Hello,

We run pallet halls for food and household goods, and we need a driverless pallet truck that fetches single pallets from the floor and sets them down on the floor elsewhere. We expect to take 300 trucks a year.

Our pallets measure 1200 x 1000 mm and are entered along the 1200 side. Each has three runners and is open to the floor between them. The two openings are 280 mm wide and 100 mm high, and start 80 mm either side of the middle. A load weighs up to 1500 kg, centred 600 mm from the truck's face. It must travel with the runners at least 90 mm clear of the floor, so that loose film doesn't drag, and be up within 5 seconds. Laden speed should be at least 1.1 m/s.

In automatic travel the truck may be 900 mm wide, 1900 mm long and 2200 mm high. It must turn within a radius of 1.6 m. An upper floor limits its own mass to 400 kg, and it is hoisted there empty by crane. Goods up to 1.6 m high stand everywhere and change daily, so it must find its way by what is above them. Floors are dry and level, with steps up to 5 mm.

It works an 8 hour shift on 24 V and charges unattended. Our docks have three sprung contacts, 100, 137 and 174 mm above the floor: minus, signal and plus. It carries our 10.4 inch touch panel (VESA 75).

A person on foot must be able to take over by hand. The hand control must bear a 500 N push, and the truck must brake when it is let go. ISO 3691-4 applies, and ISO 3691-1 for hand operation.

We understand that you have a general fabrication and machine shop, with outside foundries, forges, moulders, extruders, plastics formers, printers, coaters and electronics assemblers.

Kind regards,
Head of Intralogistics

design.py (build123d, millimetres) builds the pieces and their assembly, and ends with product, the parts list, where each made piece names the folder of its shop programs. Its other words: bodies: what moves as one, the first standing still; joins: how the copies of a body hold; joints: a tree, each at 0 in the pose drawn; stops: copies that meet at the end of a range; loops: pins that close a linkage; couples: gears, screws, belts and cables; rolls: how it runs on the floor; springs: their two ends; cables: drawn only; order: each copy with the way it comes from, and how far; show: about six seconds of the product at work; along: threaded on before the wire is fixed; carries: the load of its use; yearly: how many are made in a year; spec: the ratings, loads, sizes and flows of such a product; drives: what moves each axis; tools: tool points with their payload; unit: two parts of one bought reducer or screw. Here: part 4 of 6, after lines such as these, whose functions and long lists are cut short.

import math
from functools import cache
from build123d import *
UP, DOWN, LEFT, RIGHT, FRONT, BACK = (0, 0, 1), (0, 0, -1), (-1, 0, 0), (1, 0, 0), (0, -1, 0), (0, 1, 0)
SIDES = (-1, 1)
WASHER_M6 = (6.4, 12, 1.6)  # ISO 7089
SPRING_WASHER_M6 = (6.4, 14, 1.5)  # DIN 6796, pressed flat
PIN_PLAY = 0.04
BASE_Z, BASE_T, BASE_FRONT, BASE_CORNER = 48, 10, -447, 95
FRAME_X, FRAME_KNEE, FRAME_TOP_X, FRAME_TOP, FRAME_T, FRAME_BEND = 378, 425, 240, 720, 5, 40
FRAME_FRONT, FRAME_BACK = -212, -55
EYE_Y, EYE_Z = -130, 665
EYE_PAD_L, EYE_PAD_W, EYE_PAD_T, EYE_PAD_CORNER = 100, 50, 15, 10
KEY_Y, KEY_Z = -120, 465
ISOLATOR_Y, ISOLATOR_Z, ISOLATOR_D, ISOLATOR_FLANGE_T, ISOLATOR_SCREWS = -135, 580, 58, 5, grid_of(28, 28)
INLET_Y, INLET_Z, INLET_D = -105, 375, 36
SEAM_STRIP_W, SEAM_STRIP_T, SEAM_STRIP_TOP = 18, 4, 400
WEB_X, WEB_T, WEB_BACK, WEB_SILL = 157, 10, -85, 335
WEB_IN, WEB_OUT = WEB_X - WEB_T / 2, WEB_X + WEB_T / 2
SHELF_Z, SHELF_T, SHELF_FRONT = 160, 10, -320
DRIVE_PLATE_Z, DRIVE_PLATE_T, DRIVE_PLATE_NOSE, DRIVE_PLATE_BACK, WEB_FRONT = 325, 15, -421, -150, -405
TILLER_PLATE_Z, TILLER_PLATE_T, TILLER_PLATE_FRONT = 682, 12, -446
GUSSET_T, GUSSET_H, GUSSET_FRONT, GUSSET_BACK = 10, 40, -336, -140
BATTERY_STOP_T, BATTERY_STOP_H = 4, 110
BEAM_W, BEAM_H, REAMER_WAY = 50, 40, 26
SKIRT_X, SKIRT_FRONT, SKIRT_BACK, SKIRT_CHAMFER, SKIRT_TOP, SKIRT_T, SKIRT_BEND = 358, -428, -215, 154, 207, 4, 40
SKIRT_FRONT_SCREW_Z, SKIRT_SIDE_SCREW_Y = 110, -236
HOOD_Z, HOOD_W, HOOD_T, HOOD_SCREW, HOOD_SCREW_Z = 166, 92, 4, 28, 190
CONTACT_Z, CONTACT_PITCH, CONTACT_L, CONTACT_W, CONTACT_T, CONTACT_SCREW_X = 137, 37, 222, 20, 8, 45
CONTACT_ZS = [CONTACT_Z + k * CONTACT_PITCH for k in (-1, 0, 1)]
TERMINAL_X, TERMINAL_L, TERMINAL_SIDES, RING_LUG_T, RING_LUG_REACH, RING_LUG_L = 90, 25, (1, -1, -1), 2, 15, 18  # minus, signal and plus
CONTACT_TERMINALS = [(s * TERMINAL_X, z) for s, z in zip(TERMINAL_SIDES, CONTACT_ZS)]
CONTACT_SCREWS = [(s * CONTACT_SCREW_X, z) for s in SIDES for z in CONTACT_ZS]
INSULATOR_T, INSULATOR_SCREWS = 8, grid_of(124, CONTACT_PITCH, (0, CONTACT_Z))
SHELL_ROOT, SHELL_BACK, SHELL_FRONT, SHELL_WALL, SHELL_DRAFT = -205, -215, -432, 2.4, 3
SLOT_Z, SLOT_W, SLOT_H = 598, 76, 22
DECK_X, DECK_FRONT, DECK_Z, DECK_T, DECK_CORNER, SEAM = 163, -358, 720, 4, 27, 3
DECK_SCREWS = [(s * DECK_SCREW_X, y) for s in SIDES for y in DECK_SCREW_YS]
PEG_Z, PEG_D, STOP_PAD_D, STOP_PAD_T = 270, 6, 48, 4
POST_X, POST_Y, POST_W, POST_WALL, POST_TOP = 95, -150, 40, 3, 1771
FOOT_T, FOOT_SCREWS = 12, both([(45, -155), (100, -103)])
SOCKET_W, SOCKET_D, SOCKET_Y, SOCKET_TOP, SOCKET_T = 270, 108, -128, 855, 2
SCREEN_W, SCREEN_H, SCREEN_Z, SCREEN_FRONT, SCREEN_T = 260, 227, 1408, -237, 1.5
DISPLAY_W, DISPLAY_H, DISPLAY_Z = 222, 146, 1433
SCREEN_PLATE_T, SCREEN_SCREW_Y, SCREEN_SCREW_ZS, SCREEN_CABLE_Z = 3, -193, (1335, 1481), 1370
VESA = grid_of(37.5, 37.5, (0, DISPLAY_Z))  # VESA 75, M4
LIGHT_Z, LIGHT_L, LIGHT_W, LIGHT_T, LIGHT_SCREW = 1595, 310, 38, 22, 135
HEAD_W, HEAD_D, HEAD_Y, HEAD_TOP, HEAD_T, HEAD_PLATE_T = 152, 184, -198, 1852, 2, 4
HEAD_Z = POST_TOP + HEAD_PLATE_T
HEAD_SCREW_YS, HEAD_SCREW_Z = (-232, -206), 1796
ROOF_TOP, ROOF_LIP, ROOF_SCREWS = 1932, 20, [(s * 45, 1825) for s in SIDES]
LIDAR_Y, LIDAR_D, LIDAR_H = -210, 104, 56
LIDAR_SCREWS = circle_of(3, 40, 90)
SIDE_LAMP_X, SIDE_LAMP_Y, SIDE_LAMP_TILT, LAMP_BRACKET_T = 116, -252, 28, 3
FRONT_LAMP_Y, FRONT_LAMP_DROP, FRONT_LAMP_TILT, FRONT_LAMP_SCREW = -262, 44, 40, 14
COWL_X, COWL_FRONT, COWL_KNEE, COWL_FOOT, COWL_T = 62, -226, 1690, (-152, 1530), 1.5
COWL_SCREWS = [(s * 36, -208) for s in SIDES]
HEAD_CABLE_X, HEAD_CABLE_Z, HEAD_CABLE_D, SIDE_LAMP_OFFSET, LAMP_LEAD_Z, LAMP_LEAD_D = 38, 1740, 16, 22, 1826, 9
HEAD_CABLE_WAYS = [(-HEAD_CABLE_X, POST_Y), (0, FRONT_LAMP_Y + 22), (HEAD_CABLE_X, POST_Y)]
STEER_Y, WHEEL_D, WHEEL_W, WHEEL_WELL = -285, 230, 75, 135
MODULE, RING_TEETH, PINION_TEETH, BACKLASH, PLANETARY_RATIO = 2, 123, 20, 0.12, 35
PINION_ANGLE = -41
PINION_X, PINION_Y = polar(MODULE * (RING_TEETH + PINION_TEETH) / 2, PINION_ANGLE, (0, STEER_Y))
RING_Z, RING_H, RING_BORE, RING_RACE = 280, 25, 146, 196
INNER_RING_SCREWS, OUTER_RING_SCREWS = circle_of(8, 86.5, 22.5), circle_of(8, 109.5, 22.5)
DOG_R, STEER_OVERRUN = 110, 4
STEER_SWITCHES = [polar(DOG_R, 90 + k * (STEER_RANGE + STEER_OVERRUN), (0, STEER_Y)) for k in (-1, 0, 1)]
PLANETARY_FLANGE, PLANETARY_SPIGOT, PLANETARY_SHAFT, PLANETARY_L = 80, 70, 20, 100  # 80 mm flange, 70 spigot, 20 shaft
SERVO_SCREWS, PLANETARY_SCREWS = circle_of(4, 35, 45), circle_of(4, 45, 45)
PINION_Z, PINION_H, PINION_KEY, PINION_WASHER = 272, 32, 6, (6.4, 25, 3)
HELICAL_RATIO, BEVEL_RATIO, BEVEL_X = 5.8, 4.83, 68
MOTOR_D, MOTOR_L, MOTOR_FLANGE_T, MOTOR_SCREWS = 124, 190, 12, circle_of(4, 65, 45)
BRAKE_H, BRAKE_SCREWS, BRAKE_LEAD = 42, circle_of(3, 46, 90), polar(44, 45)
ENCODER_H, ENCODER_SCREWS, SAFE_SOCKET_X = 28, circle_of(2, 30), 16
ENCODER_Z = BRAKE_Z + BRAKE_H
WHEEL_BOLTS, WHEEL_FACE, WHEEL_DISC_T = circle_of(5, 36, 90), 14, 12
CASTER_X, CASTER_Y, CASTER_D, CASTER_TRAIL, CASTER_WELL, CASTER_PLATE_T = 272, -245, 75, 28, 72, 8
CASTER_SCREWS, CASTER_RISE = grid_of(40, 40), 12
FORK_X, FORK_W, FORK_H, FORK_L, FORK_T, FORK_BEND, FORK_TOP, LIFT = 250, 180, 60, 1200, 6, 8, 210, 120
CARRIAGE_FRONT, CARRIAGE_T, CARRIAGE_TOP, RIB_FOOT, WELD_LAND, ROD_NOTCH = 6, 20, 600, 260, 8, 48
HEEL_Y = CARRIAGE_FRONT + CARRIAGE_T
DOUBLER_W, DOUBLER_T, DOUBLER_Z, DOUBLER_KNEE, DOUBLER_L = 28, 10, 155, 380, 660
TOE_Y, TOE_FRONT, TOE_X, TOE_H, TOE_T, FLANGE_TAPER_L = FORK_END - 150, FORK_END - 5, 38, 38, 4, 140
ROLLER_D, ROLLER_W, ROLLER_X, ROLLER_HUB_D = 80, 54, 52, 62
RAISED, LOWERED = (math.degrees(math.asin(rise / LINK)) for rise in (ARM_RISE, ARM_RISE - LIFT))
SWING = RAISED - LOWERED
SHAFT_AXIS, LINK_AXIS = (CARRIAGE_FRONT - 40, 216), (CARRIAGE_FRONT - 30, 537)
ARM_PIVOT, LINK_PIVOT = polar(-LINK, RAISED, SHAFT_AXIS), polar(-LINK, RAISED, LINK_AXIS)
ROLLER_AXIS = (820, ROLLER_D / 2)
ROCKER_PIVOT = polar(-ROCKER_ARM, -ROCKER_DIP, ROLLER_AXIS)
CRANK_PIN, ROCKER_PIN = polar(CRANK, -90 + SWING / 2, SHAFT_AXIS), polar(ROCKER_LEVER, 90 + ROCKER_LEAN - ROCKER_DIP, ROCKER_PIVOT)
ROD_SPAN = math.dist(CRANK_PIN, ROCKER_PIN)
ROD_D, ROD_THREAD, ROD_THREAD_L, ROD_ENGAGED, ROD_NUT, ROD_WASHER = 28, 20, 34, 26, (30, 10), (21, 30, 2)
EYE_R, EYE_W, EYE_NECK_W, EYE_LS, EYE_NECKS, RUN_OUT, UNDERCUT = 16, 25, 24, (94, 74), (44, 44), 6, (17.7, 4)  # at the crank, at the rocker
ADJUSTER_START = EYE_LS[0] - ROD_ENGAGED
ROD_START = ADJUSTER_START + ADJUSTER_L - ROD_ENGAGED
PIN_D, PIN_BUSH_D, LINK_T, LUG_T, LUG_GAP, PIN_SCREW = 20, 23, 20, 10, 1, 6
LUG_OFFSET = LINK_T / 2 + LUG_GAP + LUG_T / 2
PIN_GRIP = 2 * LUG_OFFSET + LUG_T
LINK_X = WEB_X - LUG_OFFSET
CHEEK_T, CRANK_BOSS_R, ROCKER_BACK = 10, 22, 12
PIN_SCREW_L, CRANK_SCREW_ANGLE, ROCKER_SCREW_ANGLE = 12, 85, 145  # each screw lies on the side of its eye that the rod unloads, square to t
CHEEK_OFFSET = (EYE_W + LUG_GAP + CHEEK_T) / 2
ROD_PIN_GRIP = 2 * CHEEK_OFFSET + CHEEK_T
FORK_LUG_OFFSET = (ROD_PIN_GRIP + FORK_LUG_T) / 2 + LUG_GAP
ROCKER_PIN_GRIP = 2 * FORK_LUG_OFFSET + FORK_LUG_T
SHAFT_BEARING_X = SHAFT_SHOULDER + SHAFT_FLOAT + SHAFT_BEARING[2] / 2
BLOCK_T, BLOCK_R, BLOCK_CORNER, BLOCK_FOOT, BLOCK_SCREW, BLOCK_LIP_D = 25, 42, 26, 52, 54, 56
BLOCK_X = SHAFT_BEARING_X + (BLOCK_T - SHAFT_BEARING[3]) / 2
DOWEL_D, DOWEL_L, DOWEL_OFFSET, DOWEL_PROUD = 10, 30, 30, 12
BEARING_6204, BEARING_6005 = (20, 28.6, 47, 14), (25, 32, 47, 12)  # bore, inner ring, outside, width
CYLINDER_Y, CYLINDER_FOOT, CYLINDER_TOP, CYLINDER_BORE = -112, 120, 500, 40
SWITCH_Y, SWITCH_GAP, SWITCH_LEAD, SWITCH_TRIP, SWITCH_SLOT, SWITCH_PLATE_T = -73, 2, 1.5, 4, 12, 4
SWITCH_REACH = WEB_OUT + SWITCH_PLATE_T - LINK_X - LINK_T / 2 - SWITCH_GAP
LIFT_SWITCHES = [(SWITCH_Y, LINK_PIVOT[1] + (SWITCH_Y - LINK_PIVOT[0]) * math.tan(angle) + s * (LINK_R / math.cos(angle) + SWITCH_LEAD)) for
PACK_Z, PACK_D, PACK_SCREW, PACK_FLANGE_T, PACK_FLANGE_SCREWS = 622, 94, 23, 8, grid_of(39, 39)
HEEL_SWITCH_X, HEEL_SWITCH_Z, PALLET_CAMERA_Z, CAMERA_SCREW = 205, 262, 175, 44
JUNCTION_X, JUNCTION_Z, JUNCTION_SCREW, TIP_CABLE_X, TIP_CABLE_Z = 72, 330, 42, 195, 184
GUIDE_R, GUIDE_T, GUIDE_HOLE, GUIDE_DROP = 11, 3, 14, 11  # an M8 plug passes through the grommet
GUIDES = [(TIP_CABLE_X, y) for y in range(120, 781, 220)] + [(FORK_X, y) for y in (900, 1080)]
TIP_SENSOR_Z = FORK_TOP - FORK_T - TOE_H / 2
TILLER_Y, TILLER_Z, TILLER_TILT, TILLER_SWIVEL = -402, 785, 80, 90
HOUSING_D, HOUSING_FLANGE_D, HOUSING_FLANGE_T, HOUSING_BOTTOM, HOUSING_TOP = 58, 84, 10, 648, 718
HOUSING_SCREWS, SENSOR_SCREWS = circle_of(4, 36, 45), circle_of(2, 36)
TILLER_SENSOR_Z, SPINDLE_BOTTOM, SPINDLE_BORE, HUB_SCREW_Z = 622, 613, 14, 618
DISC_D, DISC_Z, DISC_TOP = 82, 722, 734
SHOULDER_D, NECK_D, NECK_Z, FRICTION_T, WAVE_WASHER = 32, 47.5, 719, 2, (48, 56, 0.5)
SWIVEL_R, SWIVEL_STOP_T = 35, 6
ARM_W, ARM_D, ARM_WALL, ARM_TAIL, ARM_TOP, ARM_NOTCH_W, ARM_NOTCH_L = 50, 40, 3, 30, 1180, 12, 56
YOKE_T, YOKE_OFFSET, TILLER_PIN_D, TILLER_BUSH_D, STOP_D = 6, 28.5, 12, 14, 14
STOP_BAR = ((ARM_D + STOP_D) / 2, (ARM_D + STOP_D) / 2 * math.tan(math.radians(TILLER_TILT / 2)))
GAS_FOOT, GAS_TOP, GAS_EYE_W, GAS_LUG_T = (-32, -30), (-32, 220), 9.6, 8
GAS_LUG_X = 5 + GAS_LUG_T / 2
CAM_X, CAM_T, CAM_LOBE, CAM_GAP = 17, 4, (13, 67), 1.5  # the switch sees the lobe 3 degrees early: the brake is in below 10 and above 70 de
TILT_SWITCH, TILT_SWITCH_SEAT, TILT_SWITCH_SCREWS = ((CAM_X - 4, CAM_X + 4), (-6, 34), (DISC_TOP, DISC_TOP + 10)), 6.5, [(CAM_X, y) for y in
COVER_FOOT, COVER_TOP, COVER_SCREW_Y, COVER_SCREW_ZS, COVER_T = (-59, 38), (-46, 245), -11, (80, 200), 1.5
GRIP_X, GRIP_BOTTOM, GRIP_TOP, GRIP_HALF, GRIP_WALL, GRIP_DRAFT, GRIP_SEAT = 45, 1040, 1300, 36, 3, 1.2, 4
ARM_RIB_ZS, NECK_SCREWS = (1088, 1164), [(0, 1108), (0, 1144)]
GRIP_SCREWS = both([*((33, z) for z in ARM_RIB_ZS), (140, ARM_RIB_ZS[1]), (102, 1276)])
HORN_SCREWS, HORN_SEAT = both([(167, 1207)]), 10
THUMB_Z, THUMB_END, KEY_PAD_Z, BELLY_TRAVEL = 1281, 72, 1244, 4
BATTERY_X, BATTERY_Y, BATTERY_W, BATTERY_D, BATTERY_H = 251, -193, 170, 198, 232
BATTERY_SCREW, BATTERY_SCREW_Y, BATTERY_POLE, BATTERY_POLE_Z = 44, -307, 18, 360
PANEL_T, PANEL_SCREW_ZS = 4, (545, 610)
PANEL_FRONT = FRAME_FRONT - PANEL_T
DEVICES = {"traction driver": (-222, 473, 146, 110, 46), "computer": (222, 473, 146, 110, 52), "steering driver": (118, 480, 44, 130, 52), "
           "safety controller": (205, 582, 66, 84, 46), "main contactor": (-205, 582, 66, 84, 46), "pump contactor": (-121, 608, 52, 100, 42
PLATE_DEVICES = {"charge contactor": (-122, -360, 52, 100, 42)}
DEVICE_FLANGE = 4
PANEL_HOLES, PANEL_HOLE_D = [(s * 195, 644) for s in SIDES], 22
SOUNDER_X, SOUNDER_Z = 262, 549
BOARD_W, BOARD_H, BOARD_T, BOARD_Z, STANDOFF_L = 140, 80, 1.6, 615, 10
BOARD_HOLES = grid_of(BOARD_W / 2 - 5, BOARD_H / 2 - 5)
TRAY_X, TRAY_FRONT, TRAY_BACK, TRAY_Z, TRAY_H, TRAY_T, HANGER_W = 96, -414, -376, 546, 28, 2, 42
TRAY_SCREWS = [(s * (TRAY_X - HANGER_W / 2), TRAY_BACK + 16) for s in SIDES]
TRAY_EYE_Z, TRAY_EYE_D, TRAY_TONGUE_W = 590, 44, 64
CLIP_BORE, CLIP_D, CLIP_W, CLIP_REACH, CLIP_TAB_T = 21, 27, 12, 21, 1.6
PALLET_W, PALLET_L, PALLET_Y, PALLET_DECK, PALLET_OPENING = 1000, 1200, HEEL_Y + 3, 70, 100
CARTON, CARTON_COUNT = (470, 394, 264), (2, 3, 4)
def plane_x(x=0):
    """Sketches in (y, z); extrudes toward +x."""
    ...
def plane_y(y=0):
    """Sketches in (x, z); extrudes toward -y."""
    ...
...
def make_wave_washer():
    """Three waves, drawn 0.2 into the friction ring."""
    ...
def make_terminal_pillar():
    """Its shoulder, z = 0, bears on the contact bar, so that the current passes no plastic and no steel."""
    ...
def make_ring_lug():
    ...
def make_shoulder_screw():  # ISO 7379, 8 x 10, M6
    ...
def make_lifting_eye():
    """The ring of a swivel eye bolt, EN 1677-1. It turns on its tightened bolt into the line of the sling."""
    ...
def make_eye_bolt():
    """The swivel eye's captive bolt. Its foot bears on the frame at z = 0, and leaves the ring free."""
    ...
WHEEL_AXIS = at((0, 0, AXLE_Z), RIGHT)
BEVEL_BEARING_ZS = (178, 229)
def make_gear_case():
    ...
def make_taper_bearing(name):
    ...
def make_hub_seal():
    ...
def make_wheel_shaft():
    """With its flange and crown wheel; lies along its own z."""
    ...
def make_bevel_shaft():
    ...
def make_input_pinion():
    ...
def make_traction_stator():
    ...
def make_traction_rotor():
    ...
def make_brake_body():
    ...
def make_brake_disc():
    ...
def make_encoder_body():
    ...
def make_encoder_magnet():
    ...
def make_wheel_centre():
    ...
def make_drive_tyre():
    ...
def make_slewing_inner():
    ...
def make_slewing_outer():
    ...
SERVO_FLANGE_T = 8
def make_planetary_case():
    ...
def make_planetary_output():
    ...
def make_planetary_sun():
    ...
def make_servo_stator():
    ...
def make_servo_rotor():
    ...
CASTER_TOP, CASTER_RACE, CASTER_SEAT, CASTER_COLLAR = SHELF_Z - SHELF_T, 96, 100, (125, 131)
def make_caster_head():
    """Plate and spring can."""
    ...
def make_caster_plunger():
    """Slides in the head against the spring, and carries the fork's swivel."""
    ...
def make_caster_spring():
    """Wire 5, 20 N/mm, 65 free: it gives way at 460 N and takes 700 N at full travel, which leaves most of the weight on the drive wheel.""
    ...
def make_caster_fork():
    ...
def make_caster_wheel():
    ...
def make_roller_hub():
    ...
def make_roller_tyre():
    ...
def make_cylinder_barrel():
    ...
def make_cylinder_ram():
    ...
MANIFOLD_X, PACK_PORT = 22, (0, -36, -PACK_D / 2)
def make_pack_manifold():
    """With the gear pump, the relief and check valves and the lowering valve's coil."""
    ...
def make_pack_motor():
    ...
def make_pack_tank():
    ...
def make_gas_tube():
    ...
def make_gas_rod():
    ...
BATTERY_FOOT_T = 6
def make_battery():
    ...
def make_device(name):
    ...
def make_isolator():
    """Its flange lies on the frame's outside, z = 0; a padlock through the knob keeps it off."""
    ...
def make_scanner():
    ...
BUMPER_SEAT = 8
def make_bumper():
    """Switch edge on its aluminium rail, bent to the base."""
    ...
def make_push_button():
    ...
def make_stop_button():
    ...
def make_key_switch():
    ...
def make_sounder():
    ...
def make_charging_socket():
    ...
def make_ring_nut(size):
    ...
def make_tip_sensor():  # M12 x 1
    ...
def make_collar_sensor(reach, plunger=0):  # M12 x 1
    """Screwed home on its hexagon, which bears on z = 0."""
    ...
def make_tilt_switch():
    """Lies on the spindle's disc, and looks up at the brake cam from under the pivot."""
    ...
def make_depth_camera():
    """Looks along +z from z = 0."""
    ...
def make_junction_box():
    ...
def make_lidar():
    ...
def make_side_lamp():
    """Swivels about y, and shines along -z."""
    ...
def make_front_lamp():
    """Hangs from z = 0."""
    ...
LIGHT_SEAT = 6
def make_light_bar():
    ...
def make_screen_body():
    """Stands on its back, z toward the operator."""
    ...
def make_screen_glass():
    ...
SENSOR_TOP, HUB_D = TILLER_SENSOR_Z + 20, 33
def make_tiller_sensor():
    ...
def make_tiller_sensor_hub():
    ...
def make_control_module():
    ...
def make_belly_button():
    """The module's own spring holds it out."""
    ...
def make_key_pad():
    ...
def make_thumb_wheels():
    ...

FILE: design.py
# ---------------------------------------------------------------- The load

@cache
def make_pallet():
    """A three-runner plastic pallet; the underside of its deck is z = 0."""
    with BuildPart() as pallet:
        with BuildSketch(plane_z(-PALLET_OPENING)):
            RectangleRounded(PALLET_W, PALLET_L, 35)
        extrude(amount=PALLET_OPENING + PALLET_DECK)
        for s in SIDES:
            block((s * 80, s * (PALLET_W / 2 - 140)), (-PALLET_L, PALLET_L), (-PALLET_OPENING, 0), Mode.SUBTRACT)
            with BuildSketch(plane_x()):
                with Locations((s * 265, -32)):
                    RectangleRounded(290, 64, 12)
            extrude(amount=PALLET_W, both=True, mode=Mode.SUBTRACT)
    return pallet.part


@cache
def make_cartons():  # 24 cartons as one solid
    size = [a * n for a, n in zip(CARTON, CARTON_COUNT)]
    with BuildPart() as carton:
        Box(*CARTON)
        chamfer(carton.edges(), 10)
    with BuildPart() as load:
        with Locations(*((0, 0, (k + 0.5) * CARTON[2]) for k in range(CARTON_COUNT[2]))):
            with GridLocations(*CARTON[:2], *CARTON_COUNT[:2]):
                add(carton.part)
        block((8 - size[0] / 2, size[0] / 2 - 8), (8 - size[1] / 2, size[1] / 2 - 8), (0, size[2] - 8))
    return load.part


# ---------------------------------------------------------------- Places

def across(x, point, angle=0):
    """The place of a lever or bush whose own z runs along x, at point (y, z)."""
    return plane_x(x).location * Pos(*point) * Rot(Z=angle)


def facing(points, way):
    return [at(p, way) for p in points]


def pin_place(side, middle, point, grip):
    """A headed pin through a joint whose middle is at x; it comes from that side."""
    return at((middle + side * grip / 2, *point), (side, 0, 0))


def clip_place(pin, diameter, grip):
    return pin * Pos(0, 0, 0.05 - grip - PIN_END_PLAY - CLIP_GROOVE[diameter][1])


HOME = Location()
DRIVE = Pos(0, STEER_Y)
WHEEL = DRIVE * WHEEL_AXIS
PLANETARY = Pos(PINION_X, PINION_Y, DRIVE_PLATE_Z)
PINION_TURN = Rot(Z=PINION_ANGLE + 180 / PINION_TEETH)
SERVO = PLANETARY * Pos(0, 0, PLANETARY_L) * Rot(Z=-90)
CYLINDER = Pos(0, CYLINDER_Y, CYLINDER_FOOT)
PACK = Pos(0, FRAME_BACK - FRAME_T - PACK_D / 2, PACK_Z)
COLUMN = Pos(0, TILLER_Y)
ARM = Pos(0, TILLER_Y, TILLER_Z)
GAS_SPRING = ARM * Pos(0, *GAS_FOOT)
PANEL = plane_y(FRAME_FRONT).location
BOARD = PANEL * Pos(0, BOARD_Z, STANDOFF_L)
SCREEN = plane_y(POST_FRONT - SCREEN_PLATE_T).location * Pos(0, DISPLAY_Z)
LIDAR = Pos(0, LIDAR_Y, HEAD_TOP)
FRONT_LAMP = Pos(0, FRONT_LAMP_Y, POST_TOP)
NOSE_CAMERA = plane_y(TILLER_PLATE_FRONT).location * Pos(0, SLOT_Z)
PALLET_CAMERA = at((0, CARRIAGE_FRONT, PALLET_CAMERA_Z), BACK, RIGHT)
INLET = at((-FRAME_X, INLET_Y, INLET_Z), LEFT)
KEY_SWITCH = on_frame_slope(-1, KEY_Y, KEY_Z)
SOUNDER = at((SOUNDER_X, FRAME_FRONT, SOUNDER_Z), BACK)
PALLET = Pos(0, PALLET_Y + PALLET_L / 2, FORK_TOP)
TURNED_OVER = Rot(Y=180)

DEVICE_PLACES = {name: PANEL * Pos(x, z, PANEL_T) for name, (x, z, *_) in DEVICES.items()}
DEVICE_PLACES |= {name: Pos(x, y, DRIVE_PLATE_Z) for name, (x, y, *_) in PLATE_DEVICES.items()}
CASTERS = [Pos(s * CASTER_X, CASTER_Y) for s in SIDES]
BATTERIES = [Pos(s * BATTERY_X, BATTERY_Y, SHELF_Z) for s in SIDES]
LIFTING_EYES = [on_frame_slope(s, EYE_Y, EYE_Z) for s in SIDES]
LIGHT_BARS = [at((s * (POST_X + POST_W / 2), POST_Y, LIGHT_Z), (s, 0, 0), BACK) for s in SIDES]
SIDE_LAMPS = [Pos(s * SIDE_LAMP_X, SIDE_LAMP_Y, HEAD_SCREW_Z) * Rot(Y=-s * SIDE_LAMP_TILT) for s in SIDES]
JUNCTIONS = [plane_y(CARRIAGE_FRONT).location * Pos(s * JUNCTION_X, JUNCTION_Z) for s in SIDES]
STEER_SENSORS = facing(on_z(DRIVE_PLATE_Z, STEER_SWITCHES), UP)
LIFT_SENSORS = facing(on_x(WEB_OUT + SWITCH_PLATE_T, LIFT_SWITCHES), RIGHT)
HEEL_SENSORS = facing([(s * HEEL_SWITCH_X, CARRIAGE_FRONT, HEEL_SWITCH_Z) for s in SIDES], FRONT)
TIP_SENSORS = facing([(s * FORK_X, TOE_FRONT, TIP_SENSOR_Z) for s in SIDES], FRONT)
STOP_PADS = [place * Pos(0, 0, -SHELL_WALL) * TURNED_OVER for place in STOP_PLACES]
BUTTON_NUTS = [place * Pos(0, 0, -wall) * TURNED_OVER for places, wall in ((BUTTON_PLACES, SHELL_WALL), (STOP_PLACES, SHELL_WALL + STOP_PAD_T), ([KEY_SWITCH], FRAME_T), ([SOUNDER], PANEL_T)) for place in places]
CABLE_GUIDES = [plane_y(y).location * Pos(s * x, FORK_CEILING - GUIDE_DROP) for s in SIDES for x, y in GUIDES]
PANEL_GROMMETS = facing(on_y(PANEL_FRONT, PANEL_WAYS), FRONT)
TRAY_EYE = Pos(0, STEER_Y, TRAY_EYE_Z)
CLINCH_NUTS = (facing(on_z(POST_TOP - COWL_T, COWL_SCREWS), DOWN) + facing(on_y(HEAD_Y + HEAD_D / 2 - HEAD_T, ROOF_SCREWS), FRONT)
               + facing(on_z(TILLER_PLATE_Z - TILLER_PLATE_T - TRAY_T, TRAY_SCREWS), DOWN))
SENSOR_NUTS = [place * Pos(0, 0, TOE_T) for place in TIP_SENSORS] + facing(on_x(WEB_OUT, LIFT_SWITCHES), LEFT)
DOUBLERS = [Pos(s * FORK_X + k * (FORK_W / 2 - FORK_T), HEEL_Y, DOUBLER_Z + DOUBLER_T / 2) * turn for s in SIDES for k, turn in zip(SIDES, (HOME, TURNED_OVER))]
SHAFT_BEARINGS = [across(s * SHAFT_BEARING_X, SHAFT_AXIS) for s in SIDES]

ARM_PINS = [pin_place(s, s * LINK_X, ARM_PIVOT, PIN_GRIP) for s in SIDES]
LINK_PINS = [pin_place(s, s * LINK_X, point, PIN_GRIP) for point in (LINK_PIVOT, LINK_AXIS) for s in SIDES]
CYLINDER_PINS = [pin_place(-1, 0, (CYLINDER_Y, z), PIN_GRIP) for z in (CYLINDER_FOOT, CYLINDER_TOP)]
LINKAGE_PINS = ARM_PINS + LINK_PINS + CYLINDER_PINS
ROCKER_PINS = [pin_place(s, s * FORK_X, ROCKER_PIVOT, ROCKER_PIN_GRIP) for s in SIDES]
CRANK_PINS = [pin_place(-s, s * FORK_X, CRANK_PIN, ROD_PIN_GRIP) for s in SIDES]
TILLER_PIN = pin_place(1, 0, (TILLER_Y, TILLER_Z), 2 * YOKE_OFFSET + YOKE_T)
ROD_WAY = tuple(Vector(0, ROCKER_PIN[0] - CRANK_PIN[0], ROCKER_PIN[1] - CRANK_PIN[1]).normalized())
RODS = [at((s * FORK_X, *CRANK_PIN), ROD_WAY, RIGHT) for s in SIDES]
ROCKER_EYES = [rod * Pos(0, 0, ROD_SPAN) * Rot(X=180) for rod in RODS]
ROD_LOCKS = [rod * Pos(0, 0, mouth - ROD_WASHER[2]) for mouth in (ADJUSTER_START, ROD_START) for rod in RODS]  # where a lock nut meets its washer
CHEEK_XS = [s * FORK_X + k * CHEEK_OFFSET for s in SIDES for k in SIDES]
PIN_SCREW_PLACES = [at((x, *pin), way) * Pos(0, 0, (PIN_D - PIN_PLAY) / 2 + PIN_SCREW_L) for pin, way in ((CRANK_PIN, CRANK_SCREW_WAY), (ROCKER_PIN, ROCKER_SCREW_WAY)) for x in CHEEK_XS]
AXLE_ENDS = [at((s * FORK_X, *ROLLER_AXIS), (k, 0, 0)) for s in SIDES for k in SIDES]  # z runs outward from each axle's middle
ROLLER_BEARINGS = [end * Pos(0, 0, x) for end in AXLE_ENDS for x in ROLLER_BEARING_XS]
TILLER_BEARINGS = [COLUMN * Pos(0, 0, z) for z in (HOUSING_BOTTOM, HOUSING_TOP - BEARING_6005[3])]
SHOULDER_SCREWS = [ARM * at((-5, *point), LEFT) for point in (GAS_FOOT, GAS_TOP)]
CONTACT_FACE = SKIRT_FRONT - INSULATOR_T
CONTACT_SEATS = facing(on_y(SKIRT_FRONT, CONTACT_SCREWS), BACK)
PILLARS = [at((x, CONTACT_FACE, z), BACK, (x, 0, 0)) for x, z in CONTACT_TERMINALS]
RING_LUGS = [place * Pos(0, 0, TERMINAL_L) for place in PILLARS]
POST_GROMMETS = [at((s * (POST_X - POST_W / 2), POST_Y, z), (-s, 0, 0)) for s in SIDES for z in (SCREEN_CABLE_Z, HEAD_CABLE_Z)]
COWL_GROMMETS = [at((s * COWL_X, POST_Y - 2, HEAD_CABLE_Z), (s, 0, 0)) for s in SIDES]
PLATE_GROMMETS = facing(on_z(HEAD_Z, HEAD_CABLE_WAYS), UP)
LAMP_GROMMETS = [at((s * HEAD_W / 2, SIDE_LAMP_Y + SIDE_LAMP_OFFSET, LAMP_LEAD_Z), (s, 0, 0)) for s in SIDES]

# Each set of screws: standard, size, length, places
SCREWS = {
    "Post screw": ("ISO4762", 10, 16, facing(on_z(FRAME_TOP - FRAME_T, FOOT_SCREWS), DOWN)),
    "Pack screw": ("ISO4762", 10, 20, facing([(0, FRAME_BACK, PACK_Z + s * PACK_SCREW) for s in SIDES], BACK)),
    "Pack flange screw": ("ISO4762", 5, 16, [PACK * at((s * (MANIFOLD_X + PACK_FLANGE_T), *p), (s, 0, 0)) for s in SIDES for p in PACK_FLANGE_SCREWS]),
    "Outer ring screw": ("ISO4762", 8, 30, [DRIVE * Pos(*p, RING_Z + RING_H - 9) for p in OUTER_RING_SCREWS]),
    "Inner ring screw": ("ISO4762", 8, 30, [DRIVE * Pos(*p, DRIVE_PLATE_Z) for p in INNER_RING_SCREWS]),
    "Steering dog": ("ISO7380", 6, 10, [DRIVE * Pos(0, DOG_R, RING_Z + RING_H)]),
    "Wheel bolt": ("ISO4762", 10, 25, [WHEEL * at((*p, WHEEL_FACE - WHEEL_DISC_T), DOWN) for p in WHEEL_BOLTS]),
    "Motor screw": ("ISO4762", 6, 20, [DRIVE * Pos(*p, RING_Z + MOTOR_FLANGE_T) for p in MOTOR_SCREWS]),
    "Brake screw": ("ISO4762", 5, 50, [DRIVE * Pos(*p, ENCODER_Z) for p in BRAKE_SCREWS]),
    "Encoder screw": ("ISO4762", 4, 10, [DRIVE * Pos(*p, ENCODER_Z + 4) for p in ENCODER_SCREWS]),
    "Planetary screw": ("ISO4762", 6, 20, [PLANETARY * Pos(*p, SERVO_FLANGE_T) for p in PLANETARY_SCREWS]),
    "Servo screw": ("ISO4762", 5, 16, [SERVO * Pos(*p, SERVO_FLANGE_T) for p in SERVO_SCREWS]),
    "Pinion screw": ("ISO4762", 6, 16, [at((PINION_X, PINION_Y, PINION_Z - PINION_WASHER[2]), DOWN)]),
    "Caster screw": ("ISO4762", 8, 16, [caster * at((*p, CASTER_TOP - CASTER_PLATE_T), DOWN) for caster in CASTERS for p in CASTER_SCREWS]),
    "Block screw": ("ISO4762", 12, 70, facing(on_y(CARRIAGE_FRONT - BLOCK_FOOT, BLOCK_SCREWS), FRONT)),
    "Pin screw": ("ISO4026", PIN_SCREW, PIN_SCREW_L, PIN_SCREW_PLACES),
    "Axle screw": ("ISO10642", 8, 20, [end * Pos(0, 0, AXLE_END + AXLE_CAP_T) for end in AXLE_ENDS]),
    "Pallet camera screw": ("ISO10642", 4, 25, facing([(s * CAMERA_SCREW, HEEL_Y, PALLET_CAMERA_Z) for s in SIDES], BACK)),
    "Junction screw": ("ISO4762", 4, 10, facing(on_y(CARRIAGE_FRONT - 4, JUNCTION_SCREWS), FRONT)),
    "Device screw": ("ISO4762", 4, 8, facing(on_y(PANEL_FRONT - DEVICE_FLANGE, DEVICE_SCREWS), FRONT)),
    "Contactor screw": ("ISO4762", 4, 10, [DEVICE_PLACES[name] * Pos(*p, DEVICE_FLANGE) for name in PLATE_DEVICES for p in device_screws(name)]),
    "Isolator screw": ("ISO7380", 5, 12, [ISOLATOR * Pos(*p, ISOLATOR_FLANGE_T) for p in ISOLATOR_SCREWS]),
    "Clip screw": ("ISO4762", 5, 10, [clip * Pos(0, CLIP_REACH, CLIP_TAB_T) for clip in CABLE_CLIPS]),
    "Tray screw": ("ISO7380", 4, 20, facing(on_z(TILLER_PLATE_Z, TRAY_SCREWS), UP)),
    "Board screw": ("ISO7380", 3, 6, [BOARD * Pos(*p, BOARD_T) for p in BOARD_HOLES]),
    "Panel screw": ("ISO7380", 6, 16, facing(on_y(PANEL_FRONT, PANEL_SCREWS), FRONT)),
    "Battery screw": ("ISO4762", 8, 16, facing([(s * BATTERY_X + k * BATTERY_SCREW, BATTERY_SCREW_Y, SHELF_Z + BATTERY_FOOT_T) for s in SIDES for k in SIDES], UP)),
    "Housing screw": ("ISO4762", 5, 20, [COLUMN * at((*p, HOUSING_FLANGE_Z), DOWN) for p in HOUSING_SCREWS]),
    "Tiller sensor screw": ("ISO4762", 4, 30, [COLUMN * at((*p, SENSOR_TOP - 6), DOWN) for p in SENSOR_SCREWS]),
    "Hub screw": ("ISO4026", 3, 4, [COLUMN * at((HUB_D / 2, 0, HUB_SCREW_Z), RIGHT)]),
    "Swivel screw": ("ISO4762", 6, 12, [COLUMN * at((0, SWIVEL_R, DISC_Z), DOWN)]),
    "Tilt switch screw": ("ISO4762", 3, 12, [COLUMN * Pos(*p, DISC_TOP + TILT_SWITCH_SEAT) for p in TILT_SWITCH_SCREWS]),
    "Spring cover screw": ("ISO7380", 3, 6, [ARM * at((s * (ARM_W / 2 + COVER_T), COVER_SCREW_Y, z), (s, 0, 0)) for s in SIDES for z in COVER_SCREW_ZS]),
    "Neck screw": ("ISO7380", 3, 8, facing(on_y(TILLER_Y + ARM_D / 2 + GRIP_SEAT, NECK_SCREWS), BACK)),
    "Wing screw": ("TAPPING", 4.2, 19, facing(on_y(TILLER_Y + GRIP_SEAT, [p for p in GRIP_SCREWS if p[1] < KEY_PAD_Z]), BACK)),
    "Horn screw": ("TAPPING", 4.2, 19, facing(on_y(TILLER_Y - HORN_SEAT, HORN_SCREWS), FRONT)),
    "Grip screw": ("TAPPING", 4.2, 13, facing(on_y(TILLER_Y + GRIP_SEAT, [p for p in GRIP_SCREWS if p[1] > KEY_PAD_Z]), BACK)),
    "Nose camera screw": ("ISO7380", 4, 10, [NOSE_CAMERA * Pos(s * CAMERA_SCREW, 0, CAMERA_PLATE_T) for s in SIDES]),
    "Camera plate screw": ("ISO7380", 5, 12, facing([(s * CAMERA_SCREW, TILLER_PLATE_FRONT - CAMERA_PLATE_T, TILLER_PLATE_Z - TILLER_PLATE_T / 2) for s in SIDES], FRONT)),
    "Screen screw": ("ISO7380", 4, 10, facing(on_y(POST_FRONT, VESA), BACK)),
    "Screen case screw": ("ISO7380", 3, 6, [at((s * SCREEN_W / 2, SCREEN_SCREW_Y, z), (s, 0, 0)) for s in SIDES for z in SCREEN_SCREW_ZS]),
    "Light bar screw": ("ISO4762", 3, 10, [bar * Pos(0, k * LIGHT_SCREW, LIGHT_SEAT) for bar in LIGHT_BARS for k in SIDES]),
    "Cowl screw": ("ISO7380", 4, 10, facing(on_z(HEAD_Z, COWL_SCREWS), UP)),
    "Front lamp screw": ("ISO7380", 5, 12, [Pos(s * FRONT_LAMP_SCREW, FRONT_LAMP_Y, HEAD_Z) for s in SIDES]),
    "Lidar screw": ("ISO7380", 5, 10, [LIDAR * at((*p, -HEAD_T), DOWN) for p in LIDAR_SCREWS]),
    "Head screw": ("ISO7380", 4, 10, [at((s * (HEAD_W / 2 + LAMP_BRACKET_T), y, HEAD_SCREW_Z), (s, 0, 0)) for s in SIDES for y in HEAD_SCREW_YS]),
    "Side lamp screw": ("ISO7380", 6, 12, [lamp * at((0, -LAMP_BRACKET_T, 0), FRONT) for lamp in SIDE_LAMPS]),
    "Roof screw": ("ISO7380", 4, 8, facing(on_y(HEAD_Y + HEAD_D / 2 + HEAD_T, ROOF_SCREWS), BACK)),
    "Contact screw": ("ISO7380", 6, 16, [seat * Pos(0, 0, WASHER_M6[2]) for seat in CONTACT_SEATS]),
    "Terminal screw": ("ISO7380", 6, 12, [lug * Pos(0, 0, RING_LUG_T + SPRING_WASHER_M6[2]) for lug in RING_LUGS]),
    "Insulator screw": ("ISO7380", 4, 12, facing(on_y(CONTACT_FACE, INSULATOR_SCREWS), FRONT)),
    "Skirt screw": ("ISO7380", 6, 16, [at((s * WEB_X, SKIRT_FRONT, SKIRT_FRONT_SCREW_Z), FRONT) for s in SIDES] + [at((s * SKIRT_X, SKIRT_SIDE_SCREW_Y, SHELF_Z - SHELF_T / 2), (s, 0, 0)) for s in SIDES]),
    "Scanner screw": ("ISO7380", 5, 16, facing(SCANNER_SCREWS, DOWN)),
    "Hood screw": ("ISO7380", 4, 8, [on_corner(s, HOOD_SCREW_Z, HOOD_T) * at((k * HOOD_SCREW, 0, 0), BACK) for s in SIDES for k in SIDES]),
    "Bumper screw": ("ISO4762", 5, 16, [place * Pos(0, 0, BUMPER_SEAT) for place in BUMPER_SCREWS]),
    "Deck screw": ("ISO7380", 6, 55, facing(on_z(DECK_Z + DECK_T + WASHER_M6[2], DECK_SCREWS), UP)),
}


def screws(name):
    *size, places = SCREWS[name]
    return [place * make_screw(*size) for place in places]


if __name__ == "__main__":
    assembly = Compound(children=[
        HOME * make_base_plate(),  # Base plate-1
        *[Pos(s * WEB_X, 0) * make_web() for s in SIDES],  # Web
        *[Pos(0, 0, SHELF_Z - SHELF_T / 2) * turn * make_battery_shelf() for turn in (TURNED_OVER, HOME)],  # Battery shelf
        *[Pos(0, BATTERY_Y + BATTERY_D / 2 + 1 + BATTERY_STOP_T / 2) * Rot(Z=90 - 90 * s) * make_battery_stop() for s in SIDES],  # Battery stop
        HOME * make_switch_plate(),  # Switch plate-1
        HOME * make_drive_plate(),  # Drive plate-1
        HOME * make_tiller_plate(),  # Tiller plate-1
        *[Pos(s * (WEB_OUT + GUSSET_T / 2), 0) * make_tiller_gusset() for s in SIDES],  # Tiller gusset
        *[Pos(s * SWIVEL_R, 0) * make_swivel_stop() for s in SIDES],  # Swivel stop

        HOME * make_frame_hoop(),  # Frame hoop-1
        *[place * Pos(0, 0, -FRAME_T - EYE_PAD_T) * make_eye_pad() for place in LIFTING_EYES],  # Eye pad
        *[plane_y(FRAME_FRONT + SEAM_STRIP_T).location * Pos(s * (FRAME_X - FRAME_T - SEAM_STRIP_W / 2), BASE_Z) * make_seam_strip() for s in SIDES],  # Seam strip
        HOME * make_bulkhead(),  # Bulkhead-1
        *[Pos(s * (LINK_X - LUG_OFFSET), 0) * make_arm_lug() for s in SIDES],  # Arm lug
        *[Pos(s * (LINK_X - LUG_OFFSET), 0) * make_link_lug() for s in SIDES],  # Link lug
        Pos(0, CYLINDER_Y, BASE_Z + BEAM_H / 2) * make_cylinder_beam(),  # Cylinder beam-1
        *[Pos(s * LUG_OFFSET, 0) * make_cylinder_lug() for s in SIDES],  # Cylinder lug
        *[place * make_lifting_eye() for place in LIFTING_EYES],  # Lifting eye
        *[place * make_eye_bolt() for place in LIFTING_EYES],  # Eye bolt
        KEY_SWITCH * make_key_switch(),  # Key switch-1
        INLET * make_charging_socket(),  # Charging socket-1
        INLET * Pos(0, 0, -FRAME_T) * TURNED_OVER * make_ring_nut(INLET_D),  # Socket nut-1
        *[at((s * WEB_X, WEB_FRONT + 13, PEG_Z), FRONT) * make_dowel(PEG_D, 32) for s in SIDES],  # Peg

        HOME * make_skirt(),  # Skirt-1
        plane_y(SKIRT_FRONT).location * Pos(0, CONTACT_Z) * make_contact_insulator(),  # Contact insulator-1
        *[plane_y(CONTACT_FACE).location * Pos(0, z) * Rot(Z=90 - 90 * s) * make_contact_bar() for s, z in zip(TERMINAL_SIDES, CONTACT_ZS)],  # Contact bar
        *[place * make_terminal_pillar() for place in PILLARS],  # Terminal pillar
        *[place * make_ring_lug() for place in RING_LUGS],  # Ring lug
        *[place * Pos(0, 0, RING_LUG_T) * make_washer(*SPRING_WASHER_M6) for place in RING_LUGS],  # Terminal washer
        *[place * make_scanner() for place in SCANNER_PLACES],  # Safety scanner
        *[on_corner(s, HOOD_Z) * make_scanner_hood() for s in SIDES],  # Scanner hood
        HOME * make_bumper(),  # Bumper-1
        HOME * make_shell(),  # Shell-1
        HOME * make_left_shell_lug(),  # Left shell lug-1
        HOME * make_right_shell_lug(),  # Right shell lug-1
        *[at((s * WEB_X, SHELL_FRONT + SHELL_WALL + 0.1, PEG_Z), BACK) * make_peg_socket() for s in SIDES],  # Peg socket
        *[place * make_stop_pad() for place in STOP_PADS],  # Stop pad
        *[place * make_push_button() for place in BUTTON_PLACES],  # Push button
        *[place * make_stop_button() for place in STOP_PLACES],  # Stop button
        *[place * make_ring_nut(22) for place in BUTTON_NUTS],  # Button nut
        Pos(0, 0, DECK_Z) * make_deck(),  # Deck-1
        *[Pos(*p, TILLER_PLATE_Z) * make_washer(6.4, 10, DECK_Z - TILLER_PLATE_Z) for p in DECK_SCREWS],  # Deck sleeve
        *[Pos(*p, DECK_Z + DECK_T) * make_washer(*WASHER_M6) for p in DECK_SCREWS],  # Deck washer
        *[place * make_washer(*WASHER_M6) for place in CONTACT_SEATS],  # Contact washer
        *[place * make_grommet(HEAD_CABLE_D, POST_WALL) for place in POST_GROMMETS],  # Post grommet
        *[place * make_grommet(HEAD_CABLE_D, COWL_T) for place in COWL_GROMMETS],  # Cowl grommet
        *[place * make_grommet(HEAD_CABLE_D, HEAD_PLATE_T) for place in PLATE_GROMMETS],  # Plate grommet
        *[place * make_grommet(LAMP_LEAD_D, HEAD_T) for place in LAMP_GROMMETS],  # Lamp grommet
        plane_y(TILLER_PLATE_FRONT).location * make_camera_plate(),  # Camera plate-1
        *[place * make_depth_camera() for place in (NOSE_CAMERA, PALLET_CAMERA)],  # Depth camera

        Pos(0, 0, FRAME_TOP) * make_post_foot(),  # Post foot-1
        *[Pos(s * POST_X, POST_Y) * Rot(Z=90 - 90 * s) * make_post() for s in SIDES],  # Post
        Pos(0, SOCKET_Y, SOCKET_TOP) * TURNED_OVER * make_post_socket(),  # Post socket-1
        plane_y(SOCKET_Y + SOCKET_D / 2).location * Pos(0, SOCKET_TOP) * make_socket_back(),  # Socket back-1
        HOME * make_screen_plate(),  # Screen plate-1
        HOME * make_head_plate(),  # Head plate-1
        SCREEN * make_screen_body(),  # Screen body-1
        SCREEN * make_screen_glass(),  # Screen glass-1
        at((0, SCREEN_FRONT, SCREEN_Z), BACK, RIGHT) * make_screen_case(),  # Screen case-1
        plane_y(SCREEN_FRONT).location * Pos(64, 1332) * make_type_plate(),  # Type plate-1
        *[place * make_light_bar() for place in LIGHT_BARS],  # Light bar
        HOME * make_lamp_cowl(),  # Lamp cowl-1
        *[place * make_clinch_nut() for place in CLINCH_NUTS],  # Clinch nut
        FRONT_LAMP * make_front_lamp(),  # Front lamp-1
        Pos(0, HEAD_Y, HEAD_TOP) * TURNED_OVER * make_head_box(),  # Head box-1
        LIDAR * make_lidar(),  # Lidar-1
        Pos(0, HEAD_Y + HEAD_T / 2, ROOF_TOP) * TURNED_OVER * make_lidar_roof(),  # Lidar roof-1
        *[Pos(0, 0, HEAD_SCREW_Z) * turn * make_lamp_bracket() for turn in (TURNED_OVER, HOME)],  # Lamp bracket
        *[place * make_side_lamp() for place in SIDE_LAMPS],  # Side lamp

        DRIVE * make_slewing_inner(),  # Slewing inner ring-1
        DRIVE * make_slewing_outer(),  # Slewing outer ring-1
        DRIVE * make_gear_case(),  # Gear case-1
        WHEEL * make_taper_bearing("wheel"),  # Wheel bearing-1
        WHEEL * make_taper_bearing("tail"),  # Tail bearing-1
        *[DRIVE * Pos(BEVEL_X, 0, z) * make_taper_bearing("bevel") for z in BEVEL_BEARING_ZS],  # Bevel bearing
        WHEEL * make_hub_seal(),  # Hub seal-1
        WHEEL * make_wheel_shaft(),  # Wheel shaft-1
        DRIVE * Pos(BEVEL_X, 0) * make_bevel_shaft(),  # Bevel shaft-1
        DRIVE * make_input_pinion(),  # Input pinion-1
        WHEEL * make_wheel_centre(),  # Wheel centre-1
        WHEEL * make_drive_tyre(),  # Drive tyre-1
        DRIVE * make_traction_stator(),  # Traction stator-1
        DRIVE * make_traction_rotor(),  # Traction rotor-1
        DRIVE * make_brake_body(),  # Brake body-1
        DRIVE * make_brake_disc(),  # Brake disc-1
        DRIVE * make_encoder_body(),  # Encoder body-1
        DRIVE * make_encoder_magnet(),  # Encoder magnet-1
        PLANETARY * make_planetary_case(),  # Planetary case-1
        PLANETARY * PINION_TURN * make_planetary_output(),  # Planetary output-1
        PLANETARY * make_planetary_sun(),  # Planetary sun-1
        Pos(PINION_X, PINION_Y, PINION_Z) * PINION_TURN * make_steering_pinion(),  # Steering pinion-1
        at((PINION_X, PINION_Y, PINION_Z), DOWN) * make_washer(*PINION_WASHER),  # Pinion washer-1
        SERVO * make_servo_stator(),  # Servo stator-1
        PLANETARY * Pos(0, 0, PLANETARY_L) * make_servo_rotor(),  # Servo rotor-1
        *[place * make_collar_sensor(DRIVE_PLATE_T) for place in STEER_SENSORS],  # Steering switch
        *[place * make_collar_sensor(SWITCH_REACH) for place in LIFT_SENSORS],  # Lift switch
        *[place * make_collar_sensor(CARRIAGE_T, PALLET_Y - HEEL_Y) for place in HEEL_SENSORS],  # Heel switch
        *[place * make_tip_sensor() for place in TIP_SENSORS],  # Tip sensor
        *[place * make_nut(12, 17, 4) for place in SENSOR_NUTS],  # Sensor nut
        *[place * make_caster_head() for place in CASTERS],  # Caster head
        *[place * make_caster_plunger() for place in CASTERS],  # Caster plunger
        *[place * Pos(0, 0, CASTER_SEAT) * make_caster_spring() for place in CASTERS],  # Caster spring
        *[place * make_caster_fork() for place in CASTERS],  # Caster fork
        *[place * across(0, (CASTER_TRAIL, CASTER_D / 2)) * make_caster_wheel() for place in CASTERS],  # Caster wheel

        HOME * make_carriage_plate(),  # Carriage plate-1
        *[Pos(s * LUG_OFFSET, 0) * make_carriage_rib() for s in SIDES],  # Carriage rib
        *[Pos(s * LINK_X + k * LUG_OFFSET, 0) * make_carriage_lug() for s in SIDES for k in SIDES],  # Carriage lug
        *[Pos(s * FORK_X, 0) * make_fork() for s in SIDES],  # Fork
        *[place * make_heel_doubler() for place in DOUBLERS],  # Heel doubler
        *[Pos(s * FORK_X, 0) * make_fork_toe() for s in SIDES],  # Fork toe
        *[Pos(s * FORK_X + k * FORK_LUG_OFFSET, 0) * make_fork_lug() for s in SIDES for k in SIDES],  # Fork lug
        *[place * make_cable_guide() for place in CABLE_GUIDES],  # Cable guide
        *[place * make_grommet(GUIDE_HOLE, GUIDE_T) for place in CABLE_GUIDES],  # Guide grommet
        *[place * make_junction_box() for place in JUNCTIONS],  # Junction box
        across(0, SHAFT_AXIS) * make_cross_shaft(),  # Cross shaft-1
        *[across(s * LINK_X, SHAFT_AXIS, 180 + RAISED) * make_lift_arm() for s in SIDES],  # Lift arm
        *[across(x, SHAFT_AXIS, SWING / 2 - 90) * make_crank() for x in CHEEK_XS],  # Crank
        *[at((s * BLOCK_X, *SHAFT_AXIS), (-s, 0, 0), BACK) * make_shaft_block() for s in SIDES],  # Shaft block
        *[place * make_ball_ring() for place in SHAFT_BEARINGS],  # Shaft inner ring
        *[place * make_socket_ring() for place in SHAFT_BEARINGS],  # Shaft outer ring
        *[place * make_dowel(DOWEL_D, DOWEL_L) for place in facing(on_y(CARRIAGE_FRONT - DOWEL_PROUD, BLOCK_DOWELS), BACK)],  # Block dowel
        *[across(s * LINK_X, LINK_PIVOT, RAISED) * make_upper_link() for s in SIDES],  # Upper link
        *[across(s * LINK_X, point) * make_bush(PIN_D + 0.02, PIN_BUSH_D, LINK_T) for point in (ARM_PIVOT, LINK_PIVOT, LINK_AXIS) for s in SIDES],  # Link bush
        *[place * make_link_pin() for place in LINKAGE_PINS],  # Link pin
        *[place * make_rocker_pin() for place in ROCKER_PINS],  # Rocker pin
        *[clip_place(place, PIN_D, grip) * make_circlip(PIN_D) for places, grip in ((LINKAGE_PINS, PIN_GRIP), (ROCKER_PINS, ROCKER_PIN_GRIP)) for place in places],  # Pin clip
        *[place * make_crank_pin() for place in CRANK_PINS],  # Crank pin
        *[clip_place(place, PIN_D, ROD_PIN_GRIP) * make_circlip(PIN_D) for place in CRANK_PINS],  # Crank clip
        *[place * make_push_rod() for place in RODS],  # Push rod
        *[place * Pos(0, 0, ADJUSTER_START) * make_rod_adjuster() for place in RODS],  # Rod adjuster
        *[place * make_rod_eye() for place in RODS],  # Rod eye
        *[place * make_fine_rod_eye() for place in ROCKER_EYES],  # Fine rod eye
        *[across(s * FORK_X, pin) * make_bush(PIN_D + 0.02, PIN_BUSH_D, EYE_W) for pin in (CRANK_PIN, ROCKER_PIN) for s in SIDES],  # Rod bush
        *[place * TURNED_OVER * make_nut(ROD_THREAD, *ROD_NUT) for place in ROD_LOCKS[:2]],  # Rod nut
        *[place * TURNED_OVER * make_nut(ROD_THREAD, *ROD_NUT) for place in ROD_LOCKS[2:]],  # Fine rod nut
        *[place * make_washer(*ROD_WASHER) for place in ROD_LOCKS],  # Rod washer
        *[across(s * FORK_X, ROCKER_PIN) * make_rod_pin() for s in SIDES],  # Rod pin
        *[Pos(x, 0) * make_rocker_plate() for x in CHEEK_XS],  # Rocker plate
        *[across(x, ROCKER_PIVOT) * make_bush(PIN_D + 0.02, PIN_BUSH_D, CHEEK_T) for x in CHEEK_XS],  # Rocker bush
        *[across(s * FORK_X, ROLLER_AXIS) * make_roller_axle() for s in SIDES],  # Roller axle
        *[end * Pos(0, 0, ROD_PIN_GRIP / 2) * make_axle_spacer() for end in AXLE_ENDS],  # Axle spacer
        *[end * Pos(0, 0, ROLLER_BEARING_XS[0] + BEARING_6204[3]) * make_bearing_spacer() for end in AXLE_ENDS],  # Bearing spacer
        *[end * Pos(0, 0, AXLE_END) * make_axle_cap() for end in AXLE_ENDS],  # Axle cap
        *[place * make_inner_ring(BEARING_6204) for place in ROLLER_BEARINGS],  # Roller inner ring
        *[place * make_outer_ring(BEARING_6204) for place in ROLLER_BEARINGS],  # Roller outer ring
        *[end * Pos(0, 0, ROLLER_X) * make_roller_hub() for end in AXLE_ENDS],  # Roller hub
        *[end * Pos(0, 0, ROLLER_X) * make_roller_tyre() for end in AXLE_ENDS],  # Roller tyre
        CYLINDER * make_cylinder_barrel(),  # Cylinder barrel-1
        CYLINDER * make_cylinder_ram(),  # Cylinder ram-1
        PACK * make_pack_manifold(),  # Pack manifold-1
        PACK * make_pack_motor(),  # Pack motor-1
        PACK * make_pack_tank(),  # Pack tank-1

        COLUMN * make_tiller_housing(),  # Tiller housing-1
        *[place * make_inner_ring(BEARING_6005) for place in TILLER_BEARINGS],  # Tiller inner ring
        *[place * make_outer_ring(BEARING_6005) for place in TILLER_BEARINGS],  # Tiller outer ring
        TILLER_BEARINGS[0] * Pos(0, 0, BEARING_6005[3]) * make_tiller_spacer(),  # Tiller spacer-1
        COLUMN * Pos(0, 0, HOUSING_TOP) * make_friction_ring(),  # Friction ring-1
        COLUMN * Pos(0, 0, HOUSING_TOP + FRICTION_T) * make_wave_washer(),  # Wave washer-1
        COLUMN * make_tiller_spindle(),  # Tiller spindle-1
        COLUMN * Pos(0, 0, HOUSING_BOTTOM - 1.25) * make_circlip(25),  # Spindle clip-1
        COLUMN * make_tiller_sensor(),  # Tiller sensor-1
        COLUMN * make_tiller_sensor_hub(),  # Tiller sensor hub-1
        *[ARM * Pos(s * YOKE_OFFSET, 0) * make_yoke_cheek() for s in SIDES],  # Yoke cheek
        ARM * across(0, STOP_BAR) * make_stop_bar(),  # Stop bar-1
        ARM * Pos(GAS_LUG_X, 0) * make_yoke_spring_lug(),  # Yoke spring lug-1
        COLUMN * make_tilt_switch(),  # Tilt switch-1
        ARM * make_tiller_arm(),  # Tiller arm-1
        ARM * across(-ARM_W / 2, (0, 0)) * make_arm_sleeve(),  # Arm sleeve-1
        ARM * Pos(GAS_LUG_X, 0) * make_arm_spring_lug(),  # Arm spring lug-1
        ARM * Pos(CAM_X, 0) * make_brake_cam(),  # Brake cam-1
        *[ARM * across(s * (ARM_W / 2 - 7.5), (0, 0)) * make_bush(TILLER_PIN_D + 0.02, TILLER_BUSH_D, 15) for s in SIDES],  # Tiller bush
        TILLER_PIN * make_tiller_pin(),  # Tiller pin-1
        clip_place(TILLER_PIN, TILLER_PIN_D, 2 * YOKE_OFFSET + YOKE_T) * make_circlip(TILLER_PIN_D),  # Tiller clip-1
        GAS_SPRING * make_gas_tube(),  # Gas spring tube-1
        GAS_SPRING * make_gas_rod(),  # Gas spring rod-1
        *[place * make_shoulder_screw() for place in SHOULDER_SCREWS],  # Shoulder screw
        ARM * make_spring_cover(),  # Spring cover-1
        COLUMN * make_head_front(),  # Head front-1
        COLUMN * Rot(Z=180) * make_head_back(),  # Head back-1
        COLUMN * make_control_module(),  # Control module-1
        COLUMN * make_belly_button(),  # Belly button-1
        COLUMN * make_key_pad(),  # Key pad-1
        COLUMN * make_thumb_wheels(),  # Thumb wheels-1

        *[place * make_battery() for place in BATTERIES],  # Battery
        PANEL * make_electrical_panel(),  # Electrical panel-1
        DEVICE_PLACES["traction driver"] * make_device("traction driver"),  # Traction driver-1
        DEVICE_PLACES["steering driver"] * make_device("steering driver"),  # Steering driver-1
        DEVICE_PLACES["computer"] * make_device("computer"),  # Computer-1
        DEVICE_PLACES["converter"] * make_device("converter"),  # Converter-1
        DEVICE_PLACES["safety controller"] * make_device("safety controller"),  # Safety controller-1
        DEVICE_PLACES["main contactor"] * make_device("main contactor"),  # Main contactor-1
        DEVICE_PLACES["pump contactor"] * make_device("pump contactor"),  # Pump contactor-1
        DEVICE_PLACES["charge contactor"] * make_device("charge contactor"),  # Charge contactor-1
        ISOLATOR * make_isolator(),  # Battery isolator-1
        DEVICE_PLACES["fuse"] * make_device("fuse"),  # Fuse block-1
        SOUNDER * make_sounder(),  # Sounder-1
        *[place * make_grommet(PANEL_HOLE_D, PANEL_T) for place in PANEL_GROMMETS],  # Panel grommet

        *[PANEL * Pos(x, BOARD_Z + z) * make_standoff() for x, z in BOARD_HOLES],  # Standoff
        BOARD * make_io_board(),  # IO board-1
        HOME * make_loom_tray(),  # Loom tray-1
        TRAY_EYE * make_grommet(TRAY_EYE_D, TRAY_T),  # Tray grommet-1
        *[place * make_cable_clip() for place in CABLE_CLIPS],  # Cable clip

        PALLET * make_pallet(),  # Pallet-1
        PALLET * Pos(0, 0, PALLET_DECK) * make_cartons(),  # Cartons-1

        *screws("Post screw"),  # Post screw
        *screws("Pack screw"),  # Pack screw
        *screws("Pack flange screw"),  # Pack flange screw
        *screws("Outer ring screw"),  # Outer ring screw
        *screws("Inner ring screw"),  # Inner ring screw
        *screws("Steering dog"),  # Steering dog
        *screws("Wheel bolt"),  # Wheel bolt
        *screws("Motor screw"),  # Motor screw
        *screws("Brake screw"),  # Brake screw
        *screws("Encoder screw"),  # Encoder screw
        *screws("Planetary screw"),  # Planetary screw
